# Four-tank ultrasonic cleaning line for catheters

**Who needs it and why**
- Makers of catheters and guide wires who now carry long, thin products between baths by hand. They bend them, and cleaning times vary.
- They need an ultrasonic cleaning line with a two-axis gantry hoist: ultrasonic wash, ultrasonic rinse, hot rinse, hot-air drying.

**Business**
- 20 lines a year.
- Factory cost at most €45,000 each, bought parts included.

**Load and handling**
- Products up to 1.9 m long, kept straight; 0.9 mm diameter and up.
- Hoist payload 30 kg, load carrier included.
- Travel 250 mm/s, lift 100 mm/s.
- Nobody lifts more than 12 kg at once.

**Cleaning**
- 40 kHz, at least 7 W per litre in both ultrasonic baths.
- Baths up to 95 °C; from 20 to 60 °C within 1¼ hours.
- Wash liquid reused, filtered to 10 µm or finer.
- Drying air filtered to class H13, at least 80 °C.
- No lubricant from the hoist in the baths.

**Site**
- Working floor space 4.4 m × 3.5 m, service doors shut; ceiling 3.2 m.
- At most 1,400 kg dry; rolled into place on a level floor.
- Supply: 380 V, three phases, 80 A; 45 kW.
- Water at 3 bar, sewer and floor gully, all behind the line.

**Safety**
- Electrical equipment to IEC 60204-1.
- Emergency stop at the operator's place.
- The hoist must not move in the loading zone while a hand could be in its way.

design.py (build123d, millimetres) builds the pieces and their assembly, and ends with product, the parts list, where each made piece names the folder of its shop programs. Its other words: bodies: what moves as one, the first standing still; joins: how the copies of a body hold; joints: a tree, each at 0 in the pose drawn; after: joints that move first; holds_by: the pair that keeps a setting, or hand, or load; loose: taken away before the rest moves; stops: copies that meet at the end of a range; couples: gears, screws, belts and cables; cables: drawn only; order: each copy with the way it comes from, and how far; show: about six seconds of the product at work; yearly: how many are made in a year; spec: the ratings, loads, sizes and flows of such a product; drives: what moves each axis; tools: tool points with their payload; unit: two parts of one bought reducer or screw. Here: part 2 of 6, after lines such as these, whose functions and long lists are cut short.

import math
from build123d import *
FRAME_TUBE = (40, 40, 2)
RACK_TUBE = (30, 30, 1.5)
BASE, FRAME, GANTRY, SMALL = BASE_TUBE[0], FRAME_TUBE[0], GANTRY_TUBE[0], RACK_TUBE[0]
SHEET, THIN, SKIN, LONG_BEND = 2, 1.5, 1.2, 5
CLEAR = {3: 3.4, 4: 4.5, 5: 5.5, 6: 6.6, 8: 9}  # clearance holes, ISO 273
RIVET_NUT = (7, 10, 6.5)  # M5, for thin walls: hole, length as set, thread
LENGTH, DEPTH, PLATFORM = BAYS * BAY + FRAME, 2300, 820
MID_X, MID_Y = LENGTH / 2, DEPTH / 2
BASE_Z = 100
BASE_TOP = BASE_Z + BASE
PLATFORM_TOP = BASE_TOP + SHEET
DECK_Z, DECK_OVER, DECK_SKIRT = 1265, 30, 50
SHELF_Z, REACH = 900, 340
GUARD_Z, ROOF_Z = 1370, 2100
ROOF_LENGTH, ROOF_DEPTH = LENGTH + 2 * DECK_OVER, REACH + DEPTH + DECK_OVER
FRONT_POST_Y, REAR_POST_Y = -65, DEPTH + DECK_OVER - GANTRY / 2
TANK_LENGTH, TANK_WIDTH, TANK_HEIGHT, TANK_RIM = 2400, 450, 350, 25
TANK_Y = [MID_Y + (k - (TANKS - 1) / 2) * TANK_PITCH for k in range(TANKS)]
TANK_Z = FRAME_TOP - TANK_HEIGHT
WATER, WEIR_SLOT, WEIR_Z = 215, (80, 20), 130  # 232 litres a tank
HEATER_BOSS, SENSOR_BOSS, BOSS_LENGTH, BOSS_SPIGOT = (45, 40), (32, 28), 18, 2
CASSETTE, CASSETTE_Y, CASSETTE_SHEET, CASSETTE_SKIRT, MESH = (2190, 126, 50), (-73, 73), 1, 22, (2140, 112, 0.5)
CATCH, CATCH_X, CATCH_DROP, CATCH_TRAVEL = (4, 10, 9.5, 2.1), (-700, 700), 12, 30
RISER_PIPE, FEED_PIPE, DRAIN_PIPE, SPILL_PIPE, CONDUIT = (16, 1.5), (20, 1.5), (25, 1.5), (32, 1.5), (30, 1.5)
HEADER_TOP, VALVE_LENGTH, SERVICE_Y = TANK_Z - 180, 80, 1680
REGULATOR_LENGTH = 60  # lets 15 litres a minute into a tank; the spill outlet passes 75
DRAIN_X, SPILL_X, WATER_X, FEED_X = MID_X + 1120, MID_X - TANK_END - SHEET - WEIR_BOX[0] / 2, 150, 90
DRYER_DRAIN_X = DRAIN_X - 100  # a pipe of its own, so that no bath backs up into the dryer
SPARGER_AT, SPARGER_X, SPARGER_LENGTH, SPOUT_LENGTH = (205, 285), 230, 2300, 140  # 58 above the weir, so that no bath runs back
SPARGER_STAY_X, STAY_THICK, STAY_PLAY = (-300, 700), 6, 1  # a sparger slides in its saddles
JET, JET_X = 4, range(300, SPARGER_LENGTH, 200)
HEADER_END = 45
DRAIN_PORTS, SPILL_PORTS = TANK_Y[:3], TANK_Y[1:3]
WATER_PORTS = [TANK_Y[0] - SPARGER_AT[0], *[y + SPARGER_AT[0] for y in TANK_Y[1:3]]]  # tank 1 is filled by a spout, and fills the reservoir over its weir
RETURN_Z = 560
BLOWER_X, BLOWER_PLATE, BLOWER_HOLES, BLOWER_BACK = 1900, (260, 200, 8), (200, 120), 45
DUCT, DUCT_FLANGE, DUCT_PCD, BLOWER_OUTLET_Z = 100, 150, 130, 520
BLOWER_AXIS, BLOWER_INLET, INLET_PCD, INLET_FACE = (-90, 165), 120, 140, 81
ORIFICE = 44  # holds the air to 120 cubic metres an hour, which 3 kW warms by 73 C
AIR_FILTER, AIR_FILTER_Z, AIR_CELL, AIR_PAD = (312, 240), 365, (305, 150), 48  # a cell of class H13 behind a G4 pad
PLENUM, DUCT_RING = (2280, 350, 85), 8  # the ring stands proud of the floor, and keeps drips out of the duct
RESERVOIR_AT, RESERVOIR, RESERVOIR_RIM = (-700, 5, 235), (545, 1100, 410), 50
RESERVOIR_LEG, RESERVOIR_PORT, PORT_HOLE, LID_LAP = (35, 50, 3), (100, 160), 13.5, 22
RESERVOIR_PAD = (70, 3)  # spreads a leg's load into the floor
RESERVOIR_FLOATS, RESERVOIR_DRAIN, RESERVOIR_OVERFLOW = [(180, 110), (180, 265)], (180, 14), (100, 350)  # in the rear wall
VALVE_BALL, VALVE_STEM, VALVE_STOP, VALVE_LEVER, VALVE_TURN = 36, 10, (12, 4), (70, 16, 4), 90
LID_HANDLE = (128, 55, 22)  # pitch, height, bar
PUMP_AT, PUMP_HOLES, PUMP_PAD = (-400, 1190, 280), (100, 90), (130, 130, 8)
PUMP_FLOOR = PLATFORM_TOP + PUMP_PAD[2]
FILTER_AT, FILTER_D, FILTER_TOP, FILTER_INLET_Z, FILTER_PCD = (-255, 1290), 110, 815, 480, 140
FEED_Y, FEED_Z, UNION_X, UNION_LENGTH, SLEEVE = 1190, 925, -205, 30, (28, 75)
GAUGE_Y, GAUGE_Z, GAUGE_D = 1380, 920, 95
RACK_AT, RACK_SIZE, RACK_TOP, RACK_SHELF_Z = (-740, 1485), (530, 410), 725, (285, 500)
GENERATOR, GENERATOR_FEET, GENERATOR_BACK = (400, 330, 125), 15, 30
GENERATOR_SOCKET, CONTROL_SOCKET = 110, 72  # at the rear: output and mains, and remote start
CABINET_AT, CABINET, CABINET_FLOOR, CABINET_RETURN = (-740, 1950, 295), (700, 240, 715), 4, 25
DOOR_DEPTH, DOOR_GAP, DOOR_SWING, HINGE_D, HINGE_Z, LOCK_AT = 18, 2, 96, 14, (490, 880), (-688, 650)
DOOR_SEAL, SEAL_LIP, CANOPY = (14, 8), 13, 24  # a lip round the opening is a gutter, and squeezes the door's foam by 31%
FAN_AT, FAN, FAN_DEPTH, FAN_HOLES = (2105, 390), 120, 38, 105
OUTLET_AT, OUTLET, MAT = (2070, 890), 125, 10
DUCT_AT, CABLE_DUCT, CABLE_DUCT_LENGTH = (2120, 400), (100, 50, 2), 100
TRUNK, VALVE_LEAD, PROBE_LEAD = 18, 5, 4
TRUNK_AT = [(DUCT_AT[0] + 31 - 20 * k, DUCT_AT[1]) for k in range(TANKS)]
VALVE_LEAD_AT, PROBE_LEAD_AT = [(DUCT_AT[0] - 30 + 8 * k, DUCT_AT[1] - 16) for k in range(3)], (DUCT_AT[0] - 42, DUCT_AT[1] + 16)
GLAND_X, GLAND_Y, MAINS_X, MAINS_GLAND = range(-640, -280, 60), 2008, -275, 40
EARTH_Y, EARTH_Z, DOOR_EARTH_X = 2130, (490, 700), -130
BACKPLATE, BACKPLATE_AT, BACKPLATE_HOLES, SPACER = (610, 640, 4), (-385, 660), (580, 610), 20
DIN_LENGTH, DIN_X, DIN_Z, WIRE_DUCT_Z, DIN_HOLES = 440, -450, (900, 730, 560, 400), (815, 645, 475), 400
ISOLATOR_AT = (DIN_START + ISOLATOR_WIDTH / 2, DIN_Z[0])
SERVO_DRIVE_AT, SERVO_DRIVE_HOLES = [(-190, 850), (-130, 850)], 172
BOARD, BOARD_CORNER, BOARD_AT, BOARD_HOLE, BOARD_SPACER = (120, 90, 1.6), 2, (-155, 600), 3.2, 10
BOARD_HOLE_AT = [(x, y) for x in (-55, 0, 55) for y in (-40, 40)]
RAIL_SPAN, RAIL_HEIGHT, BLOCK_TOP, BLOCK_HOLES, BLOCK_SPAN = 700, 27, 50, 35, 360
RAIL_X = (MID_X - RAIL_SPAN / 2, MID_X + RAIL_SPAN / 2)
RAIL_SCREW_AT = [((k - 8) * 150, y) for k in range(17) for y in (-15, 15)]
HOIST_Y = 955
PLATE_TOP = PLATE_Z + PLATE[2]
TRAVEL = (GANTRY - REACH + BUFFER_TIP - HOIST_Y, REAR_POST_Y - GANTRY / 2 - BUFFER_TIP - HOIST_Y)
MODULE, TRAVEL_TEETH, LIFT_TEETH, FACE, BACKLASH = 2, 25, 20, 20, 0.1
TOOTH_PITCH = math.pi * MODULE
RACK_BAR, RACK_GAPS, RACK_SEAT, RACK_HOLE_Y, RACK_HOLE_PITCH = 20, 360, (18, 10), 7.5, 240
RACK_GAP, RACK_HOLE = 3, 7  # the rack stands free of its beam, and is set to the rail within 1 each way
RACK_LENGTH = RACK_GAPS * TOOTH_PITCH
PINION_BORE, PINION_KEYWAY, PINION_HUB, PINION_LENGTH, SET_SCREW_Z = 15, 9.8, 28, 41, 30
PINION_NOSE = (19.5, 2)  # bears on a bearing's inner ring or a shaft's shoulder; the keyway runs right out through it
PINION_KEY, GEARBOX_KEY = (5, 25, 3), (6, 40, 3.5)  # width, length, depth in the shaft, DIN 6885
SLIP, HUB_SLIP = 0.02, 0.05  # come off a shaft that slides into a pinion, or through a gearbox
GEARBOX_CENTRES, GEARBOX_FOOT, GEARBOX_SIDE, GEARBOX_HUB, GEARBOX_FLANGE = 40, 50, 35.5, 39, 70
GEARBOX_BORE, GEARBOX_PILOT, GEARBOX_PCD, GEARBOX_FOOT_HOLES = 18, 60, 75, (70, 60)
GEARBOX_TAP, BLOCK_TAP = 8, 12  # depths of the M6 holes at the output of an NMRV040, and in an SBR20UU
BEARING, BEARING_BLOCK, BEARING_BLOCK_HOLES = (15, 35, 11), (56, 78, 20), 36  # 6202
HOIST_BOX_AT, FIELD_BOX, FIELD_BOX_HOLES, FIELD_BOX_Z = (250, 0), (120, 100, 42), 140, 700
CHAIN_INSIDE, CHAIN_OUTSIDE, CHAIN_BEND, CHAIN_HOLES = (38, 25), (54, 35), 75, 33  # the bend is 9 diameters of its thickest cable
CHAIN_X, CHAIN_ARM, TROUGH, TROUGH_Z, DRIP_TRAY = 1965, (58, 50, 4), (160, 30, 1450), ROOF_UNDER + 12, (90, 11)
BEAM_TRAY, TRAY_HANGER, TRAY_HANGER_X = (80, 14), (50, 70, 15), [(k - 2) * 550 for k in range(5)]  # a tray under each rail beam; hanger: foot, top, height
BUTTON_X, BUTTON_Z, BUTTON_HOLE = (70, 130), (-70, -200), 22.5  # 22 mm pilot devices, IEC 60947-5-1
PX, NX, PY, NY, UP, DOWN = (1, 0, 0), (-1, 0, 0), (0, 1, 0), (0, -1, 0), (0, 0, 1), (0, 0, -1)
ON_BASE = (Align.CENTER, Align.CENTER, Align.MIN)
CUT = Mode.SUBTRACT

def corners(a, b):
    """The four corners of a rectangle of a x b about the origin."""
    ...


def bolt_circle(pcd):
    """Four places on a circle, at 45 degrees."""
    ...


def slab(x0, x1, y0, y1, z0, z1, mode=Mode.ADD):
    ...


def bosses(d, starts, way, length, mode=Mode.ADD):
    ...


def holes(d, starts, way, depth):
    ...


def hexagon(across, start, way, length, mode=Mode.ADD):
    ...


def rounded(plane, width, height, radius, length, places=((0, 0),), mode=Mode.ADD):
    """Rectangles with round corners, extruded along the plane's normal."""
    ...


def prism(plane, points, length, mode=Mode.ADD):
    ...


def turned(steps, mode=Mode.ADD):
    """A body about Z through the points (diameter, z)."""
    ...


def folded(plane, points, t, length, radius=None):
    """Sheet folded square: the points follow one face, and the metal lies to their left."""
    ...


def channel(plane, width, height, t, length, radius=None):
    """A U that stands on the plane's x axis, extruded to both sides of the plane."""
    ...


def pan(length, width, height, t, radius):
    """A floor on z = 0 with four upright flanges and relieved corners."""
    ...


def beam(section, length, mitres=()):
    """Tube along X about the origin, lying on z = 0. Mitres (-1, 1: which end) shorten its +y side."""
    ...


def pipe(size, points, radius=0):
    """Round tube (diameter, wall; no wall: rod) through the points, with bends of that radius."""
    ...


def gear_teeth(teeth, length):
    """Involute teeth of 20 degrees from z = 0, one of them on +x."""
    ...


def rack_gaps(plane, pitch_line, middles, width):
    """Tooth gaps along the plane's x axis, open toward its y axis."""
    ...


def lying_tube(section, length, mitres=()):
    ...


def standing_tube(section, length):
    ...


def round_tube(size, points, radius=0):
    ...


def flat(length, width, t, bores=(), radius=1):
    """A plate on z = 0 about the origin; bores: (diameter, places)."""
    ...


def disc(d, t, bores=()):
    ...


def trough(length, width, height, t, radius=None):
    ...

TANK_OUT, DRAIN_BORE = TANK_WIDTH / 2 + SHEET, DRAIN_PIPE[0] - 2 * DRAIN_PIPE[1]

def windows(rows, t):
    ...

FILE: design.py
def make_corner_cap():
    """Fills the relief at a cassette's lower corner, which is at the origin. Its edges are bevelled to clear the tray's bends."""
    side, height, bevel = LONG_BEND + 1.5 * CASSETTE_SHEET, LONG_BEND + 3 * CASSETTE_SHEET, 3.5
    with BuildPart() as piece:
        slab(0, side, 0, side, 0, height)
        prism(Plane.XZ, [(0, 0), (bevel, 0), (0, bevel)], -side, CUT)
        prism(Plane.YZ, [(0, 0), (bevel, 0), (0, bevel)], side, CUT)
    return piece.part


def make_cassette_lid():
    """Lies on its back. It drops over four studs and slides under them; the tray's ends keep it from sliding back."""
    width, half, level = CASSETTE[1] + 2 * (LONG_BEND + CASSETTE_SHEET), CATCH[0] / 2 + 0.3, CASSETTE_SHEET + CATCH_DROP
    slot = [(-half, level - half, 2), (CATCH_TRAVEL + 4, level - half, 2), (CATCH_TRAVEL + 4, CASSETTE_SKIRT), (CATCH_TRAVEL - 4, CASSETTE_SKIRT), (CATCH_TRAVEL - 4, level + half, 1.5), (-half, level + half, 2)]
    with BuildPart() as piece:
        channel(Plane.YZ, width, CASSETTE_SKIRT, CASSETTE_SHEET, CASSETTE[0], LONG_BEND)
        windows([0], CASSETTE_SHEET)
        for x in CATCH_X:
            prism(Plane.XZ.offset(-width / 2).shift_origin((x, width / 2, 0)), slot, width, CUT)
    return piece.part


def make_cassette_mesh():
    """Spot welded all round each window. The weave is"""
    return flat(*MESH)


# ---------------------------------------------------------------- pipes

VALVE_TOP, SPARGER_Z, WEIR_UNDER = HEADER_TOP + VALVE_LENGTH, TANK_Z + SPARGER_AT[1], TANK_Z + WEIR_Z - SHEET
FILTER_WAY = Vector(FILTER_AT[0] - PUMP_AT[0], FILTER_AT[1] - PUMP_AT[1], 0).normalized()
FILTER_PORT, PUMP_OUTLET = FILTER_D / 2 + 40, 95
RISER_Z, FILL_Z, RESERVOIR_REAR = FILTER_TOP - 5, VALVE_TOP + REGULATOR_LENGTH, RESERVOIR_AT[1] + RESERVOIR[1]
TAP_END = (RESERVOIR_AT[0] + RESERVOIR_DRAIN[0], RESERVOIR_REAR + VALVE_LENGTH, RESERVOIR_AT[2] + RESERVOIR_DRAIN[1])
OVERFLOW_AT = (RESERVOIR_AT[0] + RESERVOIR_OVERFLOW[0], RESERVOIR_REAR, RESERVOIR_AT[2] + RESERVOIR_OVERFLOW[1])


def route(*points):
    """The points, measured from the first of them."""
    return [tuple(Vector(p) - Vector(points[0])) for p in points]


def to_rear(size, start, reach=0):
    """A pipe that reaches so far back, drops, and runs under the base to the rear."""
    (x, y, z), low = start, BASE_Z - size[0] / 2
    return size, route(*[start] * (reach > 0), (x, y + reach, z), (x, y + reach, low), (x, DEPTH + DECK_OVER, low)), 2 * size[0]


# Bent pipes: size, path and bend radius
SERVICE_RUN, SPILL_RUN = [to_rear(size, (0, SERVICE_Y, HEADER_TOP - FRAME)) for size in (DRAIN_PIPE, SPILL_PIPE)]
DRYER_DRAIN_RUN = to_rear(DRAIN_PIPE, (DRYER_DRAIN_X, TANK_Y[3], HEADER_TOP))
TAP_RUN, OVERFLOW_RUN = to_rear(DRAIN_PIPE, TAP_END, 90), to_rear(SPILL_PIPE, OVERFLOW_AT, 115)
FILL_RUN = (FEED_PIPE, route((WATER_X, 0, FILL_Z), (WATER_X, 0, SPARGER_Z), (SPARGER_X, 0, SPARGER_Z)), 40)
RETURN_RUN = (SPILL_PIPE, route((SPILL_X, 0, WEIR_UNDER), (SPILL_X, 0, RETURN_Z), (RESERVOIR_AT[0] + RESERVOIR[0], 0, RETURN_Z)), 80)
FEED_RUN = (FEED_PIPE, route((UNION_X + UNION_LENGTH, FEED_Y, FEED_Z), (FEED_X, FEED_Y, FEED_Z), (FEED_X, TANK_Y[0] + SPARGER_AT[0], FEED_Z), (FEED_X, TANK_Y[0] + SPARGER_AT[0], SPARGER_Z), (SPARGER_X, TANK_Y[0] + SPARGER_AT[0], SPARGER_Z)), 40)
PUMP_RUN = (FEED_PIPE, route((*PUMP_AT[:2], PUMP_AT[2] + PUMP_OUTLET), (*PUMP_AT[:2], FILTER_INLET_Z), Vector(*FILTER_AT, FILTER_INLET_Z) - FILTER_WAY * FILTER_PORT), 40)
RISER_RUN = (RISER_PIPE, route((FILTER_AT[0], FEED_Y, RISER_Z + 25), (FILTER_AT[0], FEED_Y, FEED_Z), (UNION_X, FEED_Y, FEED_Z)), 24)


def make_service_pipe():
    """Ends plain at the rear, for a compression coupling to the mains or the sewer."""
    return round_tube(*SERVICE_RUN)


def make_spill_outlet():
    return round_tube(*SPILL_RUN)


def make_dryer_drain():
    """Ends free over the floor's gully."""
    return round_tube(*DRYER_DRAIN_RUN)


def make_reservoir_drain():
    return round_tube(*TAP_RUN)


def make_overflow_pipe():
    return round_tube(*OVERFLOW_RUN)


def make_fill_spout():
    return round_tube(FEED_PIPE, [(0, 0, 0), (SPOUT_LENGTH, 0, 0)])


def make_fill_elbow():
    return round_tube(*FILL_RUN)


def make_return_pipe():
    return round_tube(*RETURN_RUN)


def make_feed_pipe():
    return round_tube(*FEED_RUN)


def make_pump_pipe():
    return round_tube(*PUMP_RUN)


def make_filter_riser():
    return round_tube(*RISER_RUN)


def make_sparger():
    with BuildPart() as piece:
        pipe(FEED_PIPE, [(0, 0, 0), (SPARGER_LENGTH, 0, 0)])
        holes(JET, [(x, 0, 0) for x in JET_X], DOWN, FEED_PIPE[0])
    return piece.part


def make_sparger_cap():
    return disc(FEED_PIPE[0], SHEET)


def make_sparger_stay():
    """A saddle about the pipe's axis, welded to the tank's wall; the pipe lies loose on its floor."""
    wall = TANK_WIDTH / 2 - SPARGER_AT[0]
    with BuildPart() as piece:
        prism(Plane.XY, [(-15, 0), (-15, -16, 3), (wall, -40), (wall, 0)], STAY_THICK)
        holes(FEED_PIPE[0] + STAY_PLAY, [(0, STAY_PLAY / 2)], UP, STAY_THICK)
    return piece.part


def make_drain_stub():
    return round_tube(DRAIN_PIPE, [(0, 0, 0), (0, 0, TANK_Z - VALVE_TOP)])


def make_plenum_stub():
    return round_tube(DRAIN_PIPE, [(0, 0, 0), (0, 0, TANK_Z - PLENUM[2] - VALVE_TOP)])


def make_spill_pipe():
    return round_tube(SPILL_PIPE, [(0, 0, 0), (0, 0, WEIR_UNDER - HEADER_TOP)])


def header_span(ports):
    """Where a header begins and ends along Y."""
    return min(ports) - HEADER_END, max(*ports, SERVICE_Y) + HEADER_END


def header(ports, bore, outlet=DRAIN_BORE):
    start, end = header_span(ports)
    middle = (start + end) / 2
    with BuildPart() as piece:
        beam(FRAME_TUBE, end - start)
        holes(bore, [(y - middle, 0, FRAME) for y in ports], DOWN, FRAME_TUBE[2])
        holes(outlet, [(SERVICE_Y - middle, 0, 0)], UP, FRAME_TUBE[2])
    return piece.part


def make_drain_header():
    return header(DRAIN_PORTS, DRAIN_BORE)


def make_spill_header():
    return header(SPILL_PORTS, 25, 25)


def make_water_header():
    return header(WATER_PORTS, 17)


def make_header_cap():
    return flat(FRAME - 1, FRAME - 1, SHEET, radius=2.5)


ACTUATOR_END = 96


def valve_body(size):
    """A ball valve with weld ends along Z; its stem points to +y."""
    d, bore = size[0], size[0] - 2 * size[1]
    turned([(bore, 0), (d, 0), (d, 22), (d + 18, 26), (d + 18, VALVE_LENGTH - 26), (d, VALVE_LENGTH - 22), (d, VALVE_LENGTH), (bore, VALVE_LENGTH)])
    bosses(14, [(0, d / 2 + 4, VALVE_LENGTH / 2)], PY, 26)


def motor_valve(size):
    """Standing open."""
    with BuildPart() as piece:
        valve_body(size)
        rounded(Plane.XZ.offset(-ACTUATOR_END), 50, 60, 8, 60, [(0, VALVE_LENGTH / 2)])
    return piece.part


def make_flow_regulator():
    """Along Z."""
    d, bore, end = FEED_PIPE[0], FEED_PIPE[0] - 2 * FEED_PIPE[1], REGULATOR_LENGTH
    with BuildPart() as piece:
        turned([(bore, 0), (d, 0), (d, 14), (d + 10, 17), (d + 10, end - 17), (d, end - 14), (d, end), (bore, end), (bore, end / 2 + 4), (6, end / 2 + 2), (6, end / 2 - 2), (bore, end / 2 - 4)])
    return piece.part


STEM_AXIS, STEM_TOP = Plane((0, 0, VALVE_LENGTH / 2), x_dir=PX, z_dir=PY), DRAIN_PIPE[0] / 2 + 30


def make_reservoir_valve():
    """The lever's pin swings in a groove of the neck's flange."""
    radius, pin = VALVE_STOP
    with BuildPart() as piece:
        valve_body(DRAIN_PIPE)
        bosses(34, [(0, STEM_TOP, VALVE_LENGTH / 2)], NY, 6)
        with Locations(STEM_AXIS):
            Sphere(VALVE_BALL / 2 + 0.03, mode=CUT)
        holes(VALVE_STEM + 0.06, [STEM_AXIS.origin], PY, STEM_TOP)
        with BuildSketch(STEM_AXIS.offset(STEM_TOP)) as groove:
            with BuildLine() as arc:
                CenterArc((0, 0), radius, -VALVE_TURN, VALVE_TURN)
            SlotArc(arc.line.edge(), pin + 0.1)
        extrude(groove.sketch, 4, dir=NY, mode=CUT)
    return piece.part


def make_valve_lever():
    """Ball, stem and lever along Z, standing shut: the bore and the lever lie along X."""
    (length, width, t), (radius, pin), top = VALVE_LEVER, VALVE_STOP, STEM_TOP + 0.1
    with BuildPart() as piece:
        Sphere(VALVE_BALL / 2)
        bosses(VALVE_STEM, [(0, 0, 0)], UP, top)
        rounded(Plane.XY.offset(top), length + width / 2, width, 5, t, [((length - width / 2) / 2, 0)])
        bosses(pin, [(radius, 0, top)], DOWN, 3.5)
        holes(DRAIN_BORE, [(-VALVE_BALL / 2, 0, 0)], PX, VALVE_BALL)
    return piece.part


SLEEVE_BORE = FEED_PIPE[0] + 0.1


def make_wall_sleeve():
    with BuildPart() as piece:
        turned([(SLEEVE_BORE, 0), (SLEEVE[0], 0), (SLEEVE[0], SLEEVE[1] - 2), (SLEEVE[0] - 4, SLEEVE[1]), (SLEEVE_BORE, SLEEVE[1])])
    return piece.part


def make_clamp_union():
    """Two ferrules in a hinged clamp with a wing nut, along Z."""
    with BuildPart() as piece:
        turned([(13, 0), (RISER_PIPE[0], 0), (RISER_PIPE[0], 7), (40, 8), (46, 12), (46, 18), (40, 22), (FEED_PIPE[0], 23), (FEED_PIPE[0], UNION_LENGTH), (17, UNION_LENGTH)])
        slab(20, 36, -8, 8, 9, 21)
        slab(-32, -20, -7, 7, 9, 21)
        bosses(6, [(30, 0, 15)], PY, 22)
        prism(Plane.XY.offset(13), [(24, 20), (36, 20), (46, 34, 3), (14, 34, 3)], 4)
    return piece.part


# ---------------------------------------------------------------- dryer, pump and filter

BLOWER_Z = BASE_TOP + BLOWER_PLATE[2]
PLENUM_Z, DUCT_HEATER_Z = TANK_Z - PLENUM[2], BLOWER_OUTLET_Z + SHEET
INLET_SCREW_AT = [(BLOWER_AXIS[0] + x, INLET_FACE, BLOWER_AXIS[1] + z) for x, z in bolt_circle(INLET_PCD)]


def make_blower_plate():
    return flat(*BLOWER_PLATE, [(6, corners(*BLOWER_HOLES))], 5)


def make_blower():
    """The origin is under the outlet, on the plane of the foot."""
    top, axis = BLOWER_OUTLET_Z - BLOWER_Z, BLOWER_AXIS
    with BuildPart() as piece:
        bosses(280, [(axis[0], -56, axis[1])], PY, 112)
        bosses(DUCT + 4, [(0, 0, axis[1])], UP, top - axis[1])
        bosses(DUCT_FLANGE, [(0, 0, top)], DOWN, 8)
        bosses(130, [(axis[0], -55, axis[1])], NY, 185)
        bosses(INLET_PCD + 20, [(axis[0], 55, axis[1])], PY, INLET_FACE - 55)
        slab(axis[0] - 40, axis[0] + 40, -190, -110, axis[1] + 55, axis[1] + 100)
        slab(axis[0] - 50, axis[0] + 50, -170, -60, 0, axis[1] - 50)
        rounded(Plane.XY, BLOWER_HOLES[0] + 30, BLOWER_HOLES[1] + 30, 8, 5, [(axis[0], -BLOWER_BACK - 90)])
        holes(CLEAR[6], [(axis[0] + x, y - BLOWER_BACK - 90) for x, y in corners(*BLOWER_HOLES)], UP, 5)
        holes(272, [(axis[0], -53, axis[1])], PY, 106)
        holes(BLOWER_INLET, [(axis[0], 0, axis[1])], PY, INLET_FACE)
        holes(5, INLET_SCREW_AT, NY, 12)
        holes(DUCT - 8, [(0, 0, axis[1])], UP, top)
        holes(5, [(x, y, top) for x, y in bolt_circle(DUCT_PCD)], DOWN, 8)
    return piece.part


def make_air_orifice():
    return disc(DUCT_FLANGE, SHEET, [(ORIFICE, [(0, 0)]), (CLEAR[5], bolt_circle(DUCT_PCD))])


def make_air_filter_box():
    """Its back is on z = 0, and a ledge seats the cell's gasket."""
    (side, depth), inlet = AIR_FILTER, BLOWER_Z + BLOWER_AXIS[1] - AIR_FILTER_Z
    seat = depth - AIR_CELL[1] - AIR_PAD
    with BuildPart() as piece:
        rounded(Plane.XY, side, side, 3, depth)
        rounded(Plane.XY.offset(SHEET), side - 30, side - 30, 3, depth, mode=CUT)
        rounded(Plane.XY.offset(seat), AIR_CELL[0] + 0.6, AIR_CELL[0] + 0.6, 1, depth, mode=CUT)
        holes(BLOWER_INLET, [(0, inlet)], UP, SHEET)
        holes(CLEAR[5], [(x, inlet + y) for x, y in bolt_circle(INLET_PCD)], UP, SHEET)
    return piece.part


def make_air_filter():
    """The cell and its pad, from z = 0. The pleats are"""
    with BuildPart() as piece:
        rounded(Plane.XY, AIR_CELL[0], AIR_CELL[0], 2, AIR_CELL[1] + AIR_PAD)
        rounded(Plane.XY, AIR_CELL[0] - 30, AIR_CELL[0] - 30, 2, 10, mode=CUT)
    return piece.part


def make_duct_heater():
    length = PLENUM_Z - DUCT_HEATER_Z
    with BuildPart() as piece:
        turned([(DUCT, 0), (DUCT_FLANGE, 0), (DUCT_FLANGE, 4), (DUCT + 4, 4), (DUCT + 4, length - 4), (DUCT_FLANGE, length - 4), (DUCT_FLANGE, length), (DUCT, length)])
        slab(DUCT / 2 + 1, DUCT / 2 + 50, -30, 30, 90, length - 90)
        bosses(8, [(-44, y, z) for y in (-18, 18) for z in (110, 154, 198)], PX, 96)
        holes(CLEAR[5], bolt_circle(DUCT_PCD), UP, length)
    return piece.part


def make_pump_pad():
    return flat(*PUMP_PAD, [(6, corners(*PUMP_HOLES))], 5)


PUMP_FOOT_Y, SUCTION = 160, PUMP_AT[1] - RESERVOIR_AT[1] - RESERVOIR[1]


def make_pump():
    """The origin is where the axis meets the outlet; the suction union points to -y."""
    floor = PUMP_FLOOR - PUMP_AT[2]
    with BuildPart() as piece:
        bosses(130, [(0, -25, 0)], PY, 55)
        bosses(80, [(0, 30, 0)], PY, 35)
        bosses(84, [(0, 65, 0)], PY, 190)
        bosses(116, [(0, 65, 0)], PY, 35)
        slab(-32, 32, 120, 200, 35, 80)
        slab(-30, 30, 110, 210, floor, -30)
        rounded(Plane.XY.offset(floor), PUMP_HOLES[0] + 20, PUMP_HOLES[1] + 20, 5, 5, [(0, PUMP_FOOT_Y)])
        holes(CLEAR[6], [(x, y + PUMP_FOOT_Y, floor) for x, y in corners(*PUMP_HOLES)], UP, 5)
        bosses(DRAIN_PIPE[0], [(0, 0, 0)], NY, SUCTION)
        hexagon(41, (0, -35, 0), NY, 18)
        bosses(FEED_PIPE[0], [(0, 0, 0)], UP, PUMP_OUTLET)
        hexagon(32, (0, 0, 66), UP, 14)
        holes(110, [(0, -18, 0)], PY, 36)
        holes(22, [(0, 0, 0)], NY, SUCTION)
        holes(17, [(0, 0, 0)], UP, PUMP_OUTLET)
    return piece.part


def make_filter_pad():
    return flat(FILTER_PCD - 10, FILTER_PCD - 10, PUMP_PAD[2], [(6, bolt_circle(FILTER_PCD))], 5)


def make_filter_housing():
    """Stands on its foot. The head has the outlet at the front and the gauge port at the rear."""
    top, inlet, port = FILTER_TOP - PUMP_FLOOR, FILTER_INLET_Z - PUMP_FLOOR, RISER_Z - PUMP_FLOOR
    with BuildPart() as piece:
        rounded(Plane.XY, FILTER_PCD - 18, FILTER_PCD - 18, 8, 5)
        holes(CLEAR[6], bolt_circle(FILTER_PCD), UP, 5)
        turned([(0, 5), (60, 5), (60, 70), (FILTER_D, 95), (FILTER_D, top - 14), (FILTER_D + 4, top - 14), (FILTER_D + 4, top + 4), (0, top + 4)])
        for y in (FEED_Y - FILTER_AT[1], GAUGE_Y - FILTER_AT[1]):
            pipe(RISER_PIPE, [(0, math.copysign(FILTER_D / 2 - 2, y), port), (0, y, port), (0, y, port + 25)], 16)
        bosses(FEED_PIPE[0], [(0, 0, inlet)], -FILTER_WAY, FILTER_PORT)
        holes(FILTER_D - 4, [(0, 0, CARTRIDGE_Z - PUMP_FLOOR)], UP, CARTRIDGE)
        holes(17, [(0, 0, inlet)], -FILTER_WAY, FILTER_PORT)
        holes(13, [(0, -FILTER_D / 2 - 4, port)], PY, FILTER_D + 8)
        holes(FILTER_MOUTH, [(0, 0, top - 15)], UP, 20)
    return piece.part


CARTRIDGE, FILTER_MOUTH = 508, 70  # 20 inch
CARTRIDGE_Z = FILTER_TOP - 14 - CARTRIDGE


def make_filter_cap():
    """Screws into the head, holds the cartridge down, and leads its core to the two ports."""
    with BuildPart() as piece:
        turned([(0, -18), (FILTER_MOUTH, -18), (FILTER_MOUTH, 0), (FILTER_D - 6, 0), (FILTER_D - 20, 6), (0, 6)])
        holes(26, [(0, 0, -18)], UP, 16)
        holes(13, [(0, -FILTER_MOUTH / 2, RISER_Z - FILTER_TOP - 4)], PY, FILTER_MOUTH)
        hexagon(14, (0, 0, 6), DOWN, 5, CUT)
    return piece.part


def make_gauge():
    """The stem stands on z = 0, and the dial looks to -x."""
    middle = GAUGE_Z - RISER_Z - 25
    with BuildPart() as piece:
        bosses(13, [(0, 0, -8)], UP, middle - 30)
        hexagon(17, (0, 0, 0), UP, 12)
        bosses(GAUGE_D - 6, [(-25, 0, middle)], PX, 50)
        bosses(GAUGE_D, [(-32, 0, middle)], PX, 12)
        holes(GAUGE_D - 12, [(-32, 0, middle)], PX, 5)
    return piece.part


def make_gauge_dial():
    with BuildPart() as piece:
        bosses(GAUGE_D - 12, [(0, 0, 0)], UP, 2)
        with Locations((0, 0, 2)):
            with PolarLocations(34, 11, start_angle=-135, angular_range=297):
                Box(8, 1.2, 0.8, mode=CUT)
        prism(Plane.XY.offset(2), [(-7, 9), (-9, 7), (22, -22)], 1)
    return piece.part


# ---------------------------------------------------------------- reservoir: origin under the middle of the floor

RESERVOIR_MID = (RESERVOIR_AT[0] + RESERVOIR[0] / 2, RESERVOIR_AT[1] + RESERVOIR[1] / 2, RESERVOIR_AT[2])
RESERVOIR_OPEN = (RESERVOIR[0] - 2 * RESERVOIR_RIM, RESERVOIR[1] - 2 * RESERVOIR_RIM)


def make_reservoir_shell():
    with BuildPart() as piece:
        channel(Plane.XZ, RESERVOIR[0], RESERVOIR[2], SHEET, RESERVOIR[1] - 2 * SHEET)
        holes(SPILL_PIPE[0] - 2 * SPILL_PIPE[1], [(RESERVOIR[0] / 2, TANK_Y[0] - RESERVOIR_MID[1], RETURN_Z - RESERVOIR_AT[2])], NX, SHEET)
    return piece.part


def make_reservoir_front():
    return flat(RESERVOIR[0], RESERVOIR[2], SHEET, [(PORT_HOLE, [(RESERVOIR_PORT[0] - RESERVOIR[0] / 2, RESERVOIR_PORT[1] - RESERVOIR[2] / 2)])])


def make_reservoir_rear():
    ports = [(DRAIN_BORE, (PUMP_AT[0] - RESERVOIR_AT[0], PUMP_AT[2] - RESERVOIR_AT[2])), (DRAIN_BORE, RESERVOIR_DRAIN),
             (SPILL_PIPE[0] - 2 * SPILL_PIPE[1], RESERVOIR_OVERFLOW), *[(SENSOR_BOSS[1] + 0.4, place) for place in RESERVOIR_FLOATS]]
    return flat(RESERVOIR[0], RESERVOIR[2], SHEET, [(d, [(x - RESERVOIR[0] / 2, z - RESERVOIR[2] / 2)]) for d, (x, z) in ports])


def make_reservoir_rim():
    with BuildPart() as piece:
        rounded(Plane.XY, *RESERVOIR[:2], 1, SHEET)
        rounded(Plane.XY, *RESERVOIR_OPEN, 10, SHEET, mode=CUT)
    return piece.part


def make_reservoir_leg():
    """An angle that widens toward its foot; the corner is on the Z axis."""
    top, foot, t = RESERVOIR_LEG
    height = RESERVOIR_AT[2] - RESERVOIR_PAD[1] - PLATFORM_TOP
    with BuildPart() as piece:
        folded(Plane.XY, [(0, foot), (0, 0), (foot, 0)], t, height)
        prism(Plane.XZ, [(foot, 0), (foot, height), (top, height)], -t, CUT)
        prism(Plane.YZ, [(foot, 0), (foot, height), (top, height)], t, CUT)
    return piece.part


def make_reservoir_pad():
    return flat(RESERVOIR_PAD[0], *RESERVOIR_PAD, radius=3)


def make_reservoir_lid():
    return flat(RESERVOIR_OPEN[0] + 2 * LID_LAP, RESERVOIR_OPEN[1] + 2 * LID_LAP, THIN, [(CLEAR[5], [(0, -LID_HANDLE[0] / 2), (0, LID_HANDLE[0] / 2)])], 6)


def make_lid_rib():
    """Stiffens the lid and locates it in the opening."""
    return trough(RESERVOIR_OPEN[0] - 8, 60, 15, THIN)


def bow_handle(pitch, height, bar, seat=None):
    """Along X, standing on z = 0, with an M5 insert in each foot, or counterbored down to a seat."""
    out, inside, feet = (pitch + bar) / 2, (pitch - bar) / 2, [(-pitch / 2, 0), (pitch / 2, 0)]
    with BuildPart() as piece:
        prism(Plane.XZ.offset(-bar / 2), [(-out, 0), (-out, height, bar), (out, height, bar), (out, 0), (inside, 0), (inside, height - 0.7 * bar, bar / 3), (-inside, height - 0.7 * bar, bar / 3), (-inside, 0)], bar)
        fillet([e for face in piece.faces().filter_by(Axis.Y) for e in face.edges() if e.center().Z > 1], bar / 5)
        if seat:
            holes(CLEAR[5], feet, UP, seat)
            holes(10, [(x, y, seat) for x, y in feet], UP, height)
        else:
            holes(5, feet, UP, 12)
    return piece.part


def make_port_plug():
    with BuildPart() as piece:
        turned([(0, 1.5), (15, 1.5), (17, 0), (16, 0), (16, -7), (12, -10), (0, -10)])
    return piece.part


# ---------------------------------------------------------------- generator rack

def make_stand_upright():
    return standing_tube(RACK_TUBE, RACK_TOP - SMALL - PLATFORM_TOP)


def make_stand_top_tube():
    return lying_tube(RACK_TUBE, RACK_SIZE[0] - 2 * SHEET)


def make_stand_cap():
    """A plug whose head bears on z = 0. Its ribs are"""
    inside = SMALL - 2 * RACK_TUBE[2]
    with BuildPart() as piece:
        rounded(Plane.XY, SMALL, SMALL, RACK_TUBE[2] + 1, SHEET)
        rounded(Plane.XY, inside + 0.06, inside + 0.06, 1.03, -12)
        rounded(Plane.XY, inside - 4, inside - 4, 1, -12, mode=CUT)
    return piece.part


def make_stand_side_tube():
    return lying_tube(RACK_TUBE, RACK_SIZE[0] - 2 * SMALL)


def make_stand_cross_tube():
    return lying_tube(RACK_TUBE, RACK_SIZE[1] - 2 * SMALL)


def make_stand_shelf():
    return flat(RACK_SIZE[0], RACK_SIZE[1] - 2 * SMALL - 2, THIN)


def make_stand_top_sheet():
    return flat(*RACK_SIZE, THIN)


def make_generator():
    """The front panel is on x = 0, and the feet stand on z = 0."""
    length, width, height = GENERATOR
    middle = GENERATOR_FEET + height / 2
    with BuildPart() as piece:
        rounded(Plane.YZ, width, height, 5, length, [(0, middle)])
        rounded(Plane.YZ, width - 14, height - 14, 2, 2, [(0, middle)], CUT)
        bosses(26, [(length / 2 + x, y, 0) for x, y in corners(length - 70, width - 60)], UP, GENERATOR_FEET)
        bosses(34, [(2, 110, middle - 10)], NX, 5)
        bosses(24, [(2, 110, middle - 10)], NX, 18)
        rounded(Plane.YZ.offset(-1), 84, 56, 3, 3, [(0, middle - 10)])
        rounded(Plane.YZ.offset(-1), 56, 22, 1, 2, [(0, middle)], CUT)
        bosses(9, [(0, y, middle - 26) for y in (-24, 0, 24)], NX, 3)
        rounded(Plane.YZ.offset(-4), 22, 32, 2, 6, [(-92, middle - 14)])
        bosses(10, [(2, -92, middle + 24)], NX, 5)
        holes(96, [(length, 0, middle)], NX, 4)
        bosses(22, [(length, y, middle) for y in (-GENERATOR_SOCKET, GENERATOR_SOCKET)], PX, 14)
        bosses(14, [(length, CONTROL_SOCKET, middle)], PX, 14)
    return piece.part


# ---------------------------------------------------------------- cabinet: origin under the middle of the front wall

CABINET_X = CABINET_AT[0] + CABINET[0] / 2
STAND_TOP = CABINET_AT[2] - CABINET_FLOOR
CABINET_BACK = CABINET_AT[1] + CABINET[1]
BACKPLATE_Y = CABINET_AT[1] + THIN + SPACER + BACKPLATE[2]
HINGE_AT = (CABINET_AT[0] + CABINET[0] + HINGE_D / 2, CABINET_BACK + DOOR_GAP / 2)
DOOR_Y = CABINET_BACK + DOOR_GAP + DOOR_DEPTH
DOOR_Z = CABINET_AT[2] + CABINET[2] / 2
DOOR_OPEN = (CABINET[0] - 2 * CABINET_RETURN, CABINET[2] - 2 * CABINET_RETURN)


def make_cabinet_leg():
    return standing_tube(RACK_TUBE, STAND_TOP - SMALL - PLATFORM_TOP)


def make_cabinet_long_tube():
    return lying_tube(RACK_TUBE, CABINET[0], (-1, 1))


def make_cabinet_end_tube():
    return lying_tube(RACK_TUBE, CABINET[1], (-1, 1))


def make_cabinet_floor():
    y = GLAND_Y - CABINET_AT[1] - CABINET[1] / 2
    return flat(*CABINET[:2], CABINET_FLOOR, [(25, [(x - CABINET_X, y) for x in GLAND_X]), (MAINS_GLAND + 0.5, [(MAINS_X - CABINET_X, y)])], 3)


def make_cabinet_roof():
    """Reaches over the door."""
    return flat(CABINET[0], CABINET[1] + CANOPY, THIN, radius=3)


def make_cabinet_lintel():
    """Edges the top or the bottom of the opening: its face is on y = 0, and its lip on z = 0."""
    with BuildPart() as piece:
        folded(Plane.YZ.offset(-DOOR_OPEN[0] / 2), [(-THIN, CABINET_RETURN), (-THIN, 0), (SEAL_LIP, 0)], THIN, DOOR_OPEN[0])
    return piece.part


def make_cabinet_jamb():
    """The lip at a side of the opening."""
    return flat(DOOR_OPEN[1] + 2 * THIN, SEAL_LIP, THIN, radius=0.5)


def make_door_seal():
    """At its free thickness; the lip meets its middle."""
    (width, height), (strip, t) = DOOR_OPEN, DOOR_SEAL
    with BuildPart() as piece:
        rounded(Plane.XY, width + THIN + strip, height + THIN + strip, 6, t)
        rounded(Plane.XY, width + THIN - strip, height + THIN - strip, 2, t, mode=CUT)
    return piece.part


def make_cabinet_wrap():
    half, depth, height = CABINET[0] / 2, CABINET[1], CABINET[2]
    fan_y, fan_z = FAN_AT[0] - CABINET_AT[1], FAN_AT[1] - CABINET_AT[2]
    with BuildPart() as piece:
        folded(Plane.XY, [(CABINET_RETURN - half, depth), (-half, depth), (-half, 0), (half, 0), (half, depth), (half - CABINET_RETURN, depth)], THIN, height)
        holes(FAN - 6, [(-half, fan_y, fan_z)], PX, THIN)
        holes(CLEAR[4], [(-half, fan_y + y, fan_z + z) for y, z in corners(FAN_HOLES, FAN_HOLES)], PX, THIN)
        holes(6, [(half, EARTH_Y - CABINET_AT[1], z - CABINET_AT[2]) for z in EARTH_Z], NX, THIN)
        rounded(Plane.YZ.offset(half - THIN), OUTLET, OUTLET, 2, THIN, [(OUTLET_AT[0] - CABINET_AT[1], OUTLET_AT[1] - CABINET_AT[2])], CUT)
        rounded(Plane.YZ.offset(half - THIN), CABLE_DUCT[0] - 4, CABLE_DUCT[1] - 4, 2, THIN, [(DUCT_AT[0] - CABINET_AT[1], DUCT_AT[1] - CABINET_AT[2])], CUT)
    return piece.part


def make_cable_duct():
    return lying_tube(CABLE_DUCT, CABLE_DUCT_LENGTH)


def make_duct_seal():
    """Two rubber halves, at their free size, that close the duct round its cables. Their parting is"""
    width, height, wall = CABLE_DUCT
    with BuildPart() as piece:
        rounded(Plane.YZ, width - 2 * wall + 3.6, height - 2 * wall + 3.6, 2.8, 30)
        for d, places in ((TRUNK, TRUNK_AT), (VALVE_LEAD, VALVE_LEAD_AT), (PROBE_LEAD, [PROBE_LEAD_AT])):
            holes(d, [(0, y - DUCT_AT[0], z - DUCT_AT[1]) for y, z in places], PX, 30)
    return piece.part


def make_outlet_filter():
    """Snaps into the wall, whose face is on z = 0; its louvres shed water toward -y."""
    half, mat = OUTLET / 2 - 0.2, OUTLET - 4
    with BuildPart() as piece:
        rounded(Plane.XY, OUTLET + 24, OUTLET + 24, 6, 8)
        rounded(Plane.XY, 2 * half, 2 * half, 2, -MAT - 4)
        prism(Plane.XZ.offset(-20), [(-half - 0.7, -THIN), (half + 0.7, -THIN), (half, -8), (-half, -8)], 40)
        rounded(Plane.XY, mat, mat, 1, -MAT - 4, mode=CUT)
        for y in range(-45, 56, 10):
            prism(Plane.YZ.offset(3 - mat / 2), [(y - 3, 0), (y + 3, 0), (y - 5, 8), (y - 11, 8)], mat - 6, CUT)
    return piece.part


def make_cabinet_door():
    with BuildPart() as piece:
        pan(CABINET[0], CABINET[2] - 2 * DOOR_GAP, DOOR_DEPTH, THIN, THIN)
        holes(BUTTON_HOLE, [(x - CABINET_X, z - DOOR_Z) for x, z in (LOCK_AT, ISOLATOR_AT)], UP, THIN)
        holes(6, [(DOOR_EARTH_X - CABINET_X, EARTH_Z[1] - DOOR_Z)], UP, THIN)
    return piece.part


def make_hinge_pin_half():
    with BuildPart() as piece:
        turned([(0, -40), (6, -40), (HINGE_D, -32), (HINGE_D, 0), (8, 0), (8, 24), (0, 24)])
        slab(-HINGE_D / 2, -HINGE_D / 2 + 3, -24, 0, -30, -2)
    return piece.part


def make_hinge_cap_half():
    with BuildPart() as piece:
        turned([(8.1, 0), (HINGE_D, 0), (HINGE_D, 32), (6, 40), (0, 40), (0, 25), (8.1, 25)])
        slab(-HINGE_D / 2, -HINGE_D / 2 + 2.5, 0, 15, 2, 30)
    return piece.part


def make_lock_body():
    """The flange bears on the inside of the door at z = 0, and the thread points outward."""
    with BuildPart() as piece:
        turned([(12.1, -16), (20, -16), (20, -3), (28, -3), (28, 0), (22, 0), (22, 10), (17, 10), (17, 3), (12.1, 3)])
    return piece.part


def make_lock_cam():
    """A ramp on each edge of the tongue draws the door on to its seal."""
    grip = DOOR_DEPTH + DOOR_GAP
    with BuildPart() as piece:
        turned([(0, -grip - 4), (16, -grip - 4), (16, -16.1), (12, -16.1), (12, 3.1), (16, 3.1), (16, 9), (0, 9)])
        rounded(Plane.XY.offset(-grip - 4), 54, 18, 4, 4, [(-18, 0)])
        for side in (-1, 1):
            prism(Plane.YZ.offset(-45), [(2 * side, -grip), (9 * side, -grip), (9 * side, -grip - 3)], 33, CUT)
        slab(-6, 6, -1, 1, 6, 9, CUT)
    return piece.part


def make_backplate_spacer():
    with BuildPart() as piece:
        turned([(6, 0), (16, 0), (16, SPACER - 0.5), (15, SPACER), (6, SPACER)])
    return piece.part


DIN_SCREW_AT = [(DIN_X + side * DIN_HOLES / 2, z) for z in DIN_Z for side in (-1, 1)]
WIRE_DUCT_SCREW_AT = [(DIN_X + side * DIN_HOLES / 2, z) for z in WIRE_DUCT_Z for side in (-1, 1)]
DRIVE_SCREW_AT = [(x, z + side * SERVO_DRIVE_HOLES / 2) for x, z in SERVO_DRIVE_AT for side in (-1, 1)]
BOARD_SCREW_AT = [(BOARD_AT[0] + x, BOARD_AT[1] + z) for x, z in BOARD_HOLE_AT]


def make_backplate():
    def local(places):
        return [(BACKPLATE_AT[0] - x, z - BACKPLATE_AT[1]) for x, z in places]

    return flat(*BACKPLATE, [(8, corners(*BACKPLATE_HOLES)), (4, local(DIN_SCREW_AT + WIRE_DUCT_SCREW_AT + DRIVE_SCREW_AT)), (3, local(BOARD_SCREW_AT))], 5)

def make_din_rail():
    """Top-hat rail 35 x 7.5, EN 60715."""
    half = [(13.5, 0), (13.5, 6.5), (17.5, 6.5), (17.5, 7.5), (12.5, 7.5), (12.5, 1)]
    with BuildPart() as piece:
        prism(Plane.YZ.offset(-DIN_LENGTH / 2), half + [(-y, z) for y, z in half[::-1]], DIN_LENGTH)
        holes(CLEAR[4] + 0.5, [(-DIN_HOLES / 2, 0), (DIN_HOLES / 2, 0)], UP, 1)
    return piece.part


def make_wire_duct():
    with BuildPart() as piece:
        prism(Plane.YZ.offset(-DIN_LENGTH / 2), [(-20, 0), (20, 0), (20, 30), (18, 30), (18, 2), (-18, 2), (-18, 30), (-20, 30)], DIN_LENGTH)
        with Locations(*[((k - 10) * 20, 0, 10) for k in range(21)]):
            Box(8, 40, 20, align=ON_BASE, mode=CUT)
        holes(CLEAR[4] + 0.5, [(-DIN_HOLES / 2, 0), (DIN_HOLES / 2, 0)], UP, 2)
    return piece.part


def din_module(width, height, depth, poles, shaft=0):
    """Clips on to a top-hat rail whose foot is on z = 0; terminal screws lie along both shoulders."""
    half, shoulder = height / 2, 0.75 * depth
    side = [(17.55, 7.5), (17.55, 6.45), (17, 6.45), (18.5, 3), (half, 3), (half, shoulder), (half - 18, shoulder), (half - 18, depth)]
    with BuildPart() as piece:
        prism(Plane.YZ.offset(0.25 - width / 2), side + [(-y, z) for y, z in side[::-1]], width - 0.5)
        holes(5, [((k + 0.5) * width / poles - width / 2, y, shoulder) for k in range(poles) for y in (9 - half, half - 9)], DOWN, 5)
        slab(4 - width / 2, width / 2 - 4, -4, 4, depth, depth + 4)
        if shaft:
            bosses(6, [(0, 0, depth)], UP, shaft - depth)
    return piece.part


def make_isolator_handle():
    """Snaps into the door, whose face is on z = 0; its socket takes the isolator's shaft as the door shuts."""
    with BuildPart() as piece:
        rounded(Plane.XY, 65, 65, 8, 10)
        rounded(Plane.XY.offset(10), 16, 60, 6, 22)
        turned([(9, -22), (20, -22), (20, -8), (BUTTON_HOLE + 1, -THIN), (BUTTON_HOLE - 0.2, -THIN), (BUTTON_HOLE - 0.2, 0), (9, 0)])
    return piece.part


LUG_END = (18, 0, 3)


def make_earth_lug():
    """A ring terminal on z = 0, with its barrel toward +x."""
    with BuildPart() as piece:
        bosses(12, [(0, 0, 0)], UP, 1)
        slab(0, 12, -3, 3, 0, 1)
        bosses(6, [LUG_END], NX, 9)
        holes(6.4, [(0, 0)], UP, 1)
    return piece.part


def make_servo_amplifier():
    with BuildPart() as piece:
        rounded(Plane.XY, 44, SERVO_DRIVE_HOLES + 14, 4, 3)
        slab(-22, 22, -76, 76, 3, 150)
        slab(-18, -4, -66, 20, 150, 162)
        slab(4, 18, -60, -10, 150, 158)
        holes(CLEAR[4] + 0.5, [(0, -SERVO_DRIVE_HOLES / 2), (0, SERVO_DRIVE_HOLES / 2)], UP, 3)
    return piece.part


def make_interlock_board():
    return flat(*BOARD, [(BOARD_HOLE, BOARD_HOLE_AT)], BOARD_CORNER)


def make_board_spacer():
    with BuildPart() as piece:
        hexagon(5.5, (0, 0, 0), UP, BOARD_SPACER)
        bosses(3, [(0, 0, 0)], DOWN, 5)
        holes(3, [(0, 0, BOARD_SPACER)], DOWN, 7)
    return piece.part


def make_fan_frame():
    with BuildPart() as piece:
        rounded(Plane.XY, FAN, FAN, 6, FAN_DEPTH)
        holes(FAN - 5, [(0, 0)], UP, FAN_DEPTH)
        slab(-FAN / 2, FAN / 2, -3, 3, 34, FAN_DEPTH)
        slab(-3, 3, -FAN / 2, FAN / 2, 34, FAN_DEPTH)
        turned([(0, FAN_DEPTH), (46, FAN_DEPTH), (46, 30), (6, 30), (6, 12), (0, 12)])
        holes(4, corners(FAN_HOLES, FAN_HOLES), UP, 14)
    return piece.part


def make_fan_filter():
    """A grid that holds a mat on the fan's inner face, which is on z = 0."""
    with BuildPart() as piece:
        rounded(Plane.XY, FAN, FAN, 6, MAT + 2)
        rounded(Plane.XY, FAN - 4, FAN - 4, 4, MAT, mode=CUT)
        rounded(Plane.XY.offset(MAT), 35, 35, 2, 2, [(x, y) for x in (-38, 0, 38) for y in (-38, 0, 38)], CUT)
    return piece.part


def make_fan_rotor():
    with BuildPart() as piece:
        turned([(0, 3), (42, 3), (46, 6), (46, 29.9), (6.05, 29.9), (6.05, 11.9), (0, 11.9)])
        with Locations((0, 0, 16)):
            with PolarLocations(37, 7):
                Box(33, 30, 1.6, rotation=(35, 0, 0))
    return piece.part


def make_fan_guard():
    with BuildPart() as piece:
        rounded(Plane.XY, FAN, FAN, 4, 3)
        holes(FAN - 6, [(0, 0)], UP, 3)
        for d in (96, 76, 56):
            turned([(d - 3, 1), (d, 1), (d, 3), (d - 3, 3)])
        bosses(38, [(0, 0, 1)], UP, 2)
        with Locations((0, 0, 2)):
            for angle in (45, -45):
                Box(FAN, 3, 2, rotation=(0, 0, angle))
        holes(CLEAR[4], corners(FAN_HOLES, FAN_HOLES), UP, 3)
    return piece.part


def cable_gland(d, length=8):
    with BuildPart() as piece:
        turned([(d - 6, -length), (d, -length), (d, 6), (d + 4, 10), (d + 4, 24), (d - 2, 29), (d - 6, 29)])
        hexagon(d + 5, (0, 0, 0), UP, 5)
        holes(d - 6, [(0, 0, 0)], UP, 5)
    return piece.part


def make_grommet():
    with BuildPart() as piece:
        turned([(8, -3), (15, -3), (17, 0), (16, 0), (16, SKIN), (22, SKIN), (20, SKIN + 3), (8, SKIN + 3)])
    return piece.part


def edge_bush(hole):
    """Its flange bears on z = 0, and keeps cables off a cut edge."""
    with BuildPart() as piece:
        turned([(hole - 2, -6), (hole - 0.4, -6), (hole + 0.5, -5), (hole + 0.5, 0), (hole + 3, 0), (hole + 3, 1.5), (hole, 1.5), (hole - 2, 0.5)])
    return piece.part


def make_junction_box():
    """On z = 0, with a lug at each end and its lid's seam."""
    length, width, height = FIELD_BOX
    with BuildPart() as piece:
        rounded(Plane.XY, FIELD_BOX_HOLES + 16, 20, 5, 3)
        rounded(Plane.XY, length, width, 8, height - 8)
        rounded(Plane.XY.offset(height - 8), length - 2, width - 2, 7, 8)
        holes(CLEAR[5] + 0.5, [(-FIELD_BOX_HOLES / 2, 0), (FIELD_BOX_HOLES / 2, 0)], UP, 3)
    return piece.part


# ---------------------------------------------------------------- travel axis

RACK_SCREW_X = [(k - 4.5) * RACK_HOLE_PITCH for k in range(10)]
RACK_GAP_X = [(k + 0.5) * TOOTH_PITCH - RACK_LENGTH / 2 for k in range(RACK_GAPS)]
TRAVEL_PINION_Z = ROOF_Z - RACK_BAR + 1
TRAVEL_GEARBOX_Z = PLATE_TOP + GEARBOX_SIDE
TRAVEL_HUB = TRAVEL_GEARBOX_Z - GEARBOX_HUB - TRAVEL_PINION_Z


def make_rail():
    """Supported shaft SBR20."""
    half = [(22.5, 0), (22.5, 5), (9, 5), (4, 19)]
    with BuildPart() as piece:
        prism(Plane.YZ.offset(-ROOF_DEPTH / 2), half + [(-y, z) for y, z in half[::-1]], ROOF_DEPTH)
        bosses(20, [(-ROOF_DEPTH / 2, 0, RAIL_HEIGHT)], PX, ROOF_DEPTH)
        holes(CLEAR[5], RAIL_SCREW_AT, UP, 5)
    return piece.part


def make_rail_block():
    """Open ball block SBR20UU, placed from the rail's foot."""
    half = [(24, BLOCK_TOP), (24, 30), (20, 11), (10, 11), (5, 21)]
    with BuildPart() as piece:
        prism(Plane.YZ.offset(-25), half + [(-y, z) for y, z in half[::-1]], 50)
        holes(20.04, [(-25, 0, RAIL_HEIGHT)], PX, 50)
        holes(6, [(x, y, BLOCK_TOP) for x, y in corners(BLOCK_HOLES, BLOCK_HOLES)], DOWN, BLOCK_TAP)
    return piece.part


def make_rack_seat():
    with BuildPart() as piece:
        slab(-RACK_LENGTH / 2, RACK_LENGTH / 2, 0, RACK_SEAT[0], -RACK_SEAT[1], 0)
        holes(5, [(x, RACK_GAP + RACK_HOLE_Y) for x in RACK_SCREW_X], DOWN, RACK_SEAT[1])
    return piece.part


def make_travel_rack():
    """Its back is on y = 0, and each end cuts through the middle of a tooth."""
    with BuildPart() as piece:
        slab(-RACK_LENGTH / 2, RACK_LENGTH / 2, 0, RACK_BAR, 0, RACK_BAR)
        rack_gaps(Plane.XY, RACK_BAR - MODULE, RACK_GAP_X, RACK_BAR)
        holes(RACK_HOLE, [(x, RACK_HOLE_Y) for x in RACK_SCREW_X], UP, RACK_BAR)
    return piece.part


def make_drip_tray():
    return trough(RACK_LENGTH, *DRIP_TRAY, SKIN, LONG_BEND)


BEAM_TRAY_LENGTH = DEPTH + DECK_OVER + 15 + REACH - GANTRY


def make_beam_tray():
    """Runs from the roof's front beam to behind the deck, where it is open."""
    return trough(BEAM_TRAY_LENGTH, *BEAM_TRAY, SKIN, LONG_BEND)


def make_beam_tray_end():
    return flat(*BEAM_TRAY, SKIN)


def make_tray_hanger():
    """Stands on z = 0 across a beam tray; water passes on both sides of its foot."""
    foot, top, height = TRAY_HANGER
    with BuildPart() as piece:
        prism(Plane.YZ.offset(-1.5), [(-foot / 2, 0), (foot / 2, 0), (top / 2, height), (-top / 2, height)], 3)
    return piece.part


def make_trough_end():
    """Closes the chain trough above tank 2."""
    return flat(*TROUGH[:2], SHEET)


CHAIN_FIXED_Y = HOIST_Y + sum(TRAVEL) / 2
CHAIN_ARM_TOP = TROUGH_Z + SHEET + 2 * CHAIN_BEND


def make_chain_trough():
    with BuildPart() as piece:
        channel(Plane.YZ, *TROUGH[:2], SHEET, TROUGH[2])
        middle = (RAIL_X[1] + GANTRY / 2 + TROUGH[0] / 2, REAR_POST_Y - GANTRY / 2 - TROUGH[2] / 2)
        holes(RIVET_NUT[0], [(CHAIN_FIXED_Y - middle[1], middle[0] - CHAIN_X + side * CHAIN_HOLES) for side in (-1, 1)], UP, SHEET)
    return piece.part


def make_chain_end():
    """The end link of the energy chain, with its lugs on z = 0."""
    with BuildPart() as piece:
        rounded(Plane.XY, 2 * CHAIN_HOLES + 14, 20, 4, 3)
        rounded(Plane.XZ.offset(-20), *CHAIN_OUTSIDE, 1, 40, [(0, CHAIN_OUTSIDE[1] / 2)])
        rounded(Plane.XZ.offset(-20), *CHAIN_INSIDE, 1, 40, [(0, CHAIN_OUTSIDE[1] / 2)], CUT)
        holes(CLEAR[5], [(-CHAIN_HOLES, 0), (CHAIN_HOLES, 0)], UP, 3)
    return piece.part


CHAIN_ARM_REACH = CHAIN_HOLES + 14
CHAIN_ARM_X = CHAIN_X - MID_X - CHAIN_ARM_REACH
CHAIN_ARM_SCREW_AT = [(CHAIN_ARM_X - 48, 0), (CHAIN_ARM_X - 25, 0)]


def make_chain_arm():
    """A Z that stands on z = 0, and carries the chain's moving end."""
    foot, width, t = CHAIN_ARM
    under = CHAIN_ARM_TOP - PLATE_TOP - t
    with BuildPart() as piece:
        folded(Plane.XZ.offset(-width / 2), [(-foot, 0), (0, 0), (0, under), (2 * CHAIN_ARM_REACH - 4, under)], t, width)
        holes(CLEAR[5], [(x - CHAIN_ARM_X, y) for x, y in CHAIN_ARM_SCREW_AT], UP, t)
        holes(5, [(CHAIN_ARM_REACH + side * CHAIN_HOLES, 0, under) for side in (-1, 1)], UP, t)
    return piece.part


def pinion(teeth):
    """The teeth stand on z = 0, under a hub with a keyway toward +x and a set screw opposite."""
    nose, hub_end = PINION_NOSE[0], PINION_LENGTH - PINION_NOSE[1]
    with BuildPart() as piece:
        gear_teeth(teeth, FACE)
        turned([(0, FACE), (PINION_HUB, FACE), (PINION_HUB, hub_end), (nose, hub_end), (nose, PINION_LENGTH), (0, PINION_LENGTH)])
        turned([(0, 0), (PINION_BORE, 0), (PINION_BORE, PINION_LENGTH - 0.5), (PINION_BORE + 1, PINION_LENGTH), (0, PINION_LENGTH)], CUT)
        slab(0, PINION_KEYWAY, -PINION_KEY[0] / 2, PINION_KEY[0] / 2, 0, PINION_LENGTH, CUT)
        holes(5, [(0, 0, SET_SCREW_Z)], NX, PINION_HUB)
    return piece.part


def make_travel_pinion():
    return pinion(TRAVEL_TEETH)


PINION_KEY_Z = 4 + PINION_KEY[1] / 2
PINION_SEAT, HUB_SEAT, BEARING_SEAT = PINION_BORE - SLIP, GEARBOX_BORE - HUB_SLIP, BEARING[0] + 0.01
TRAVEL_SHAFT_END, TRAVEL_SHAFT_TAP = TRAVEL_HUB + 2 * GEARBOX_HUB - 0.5, 16
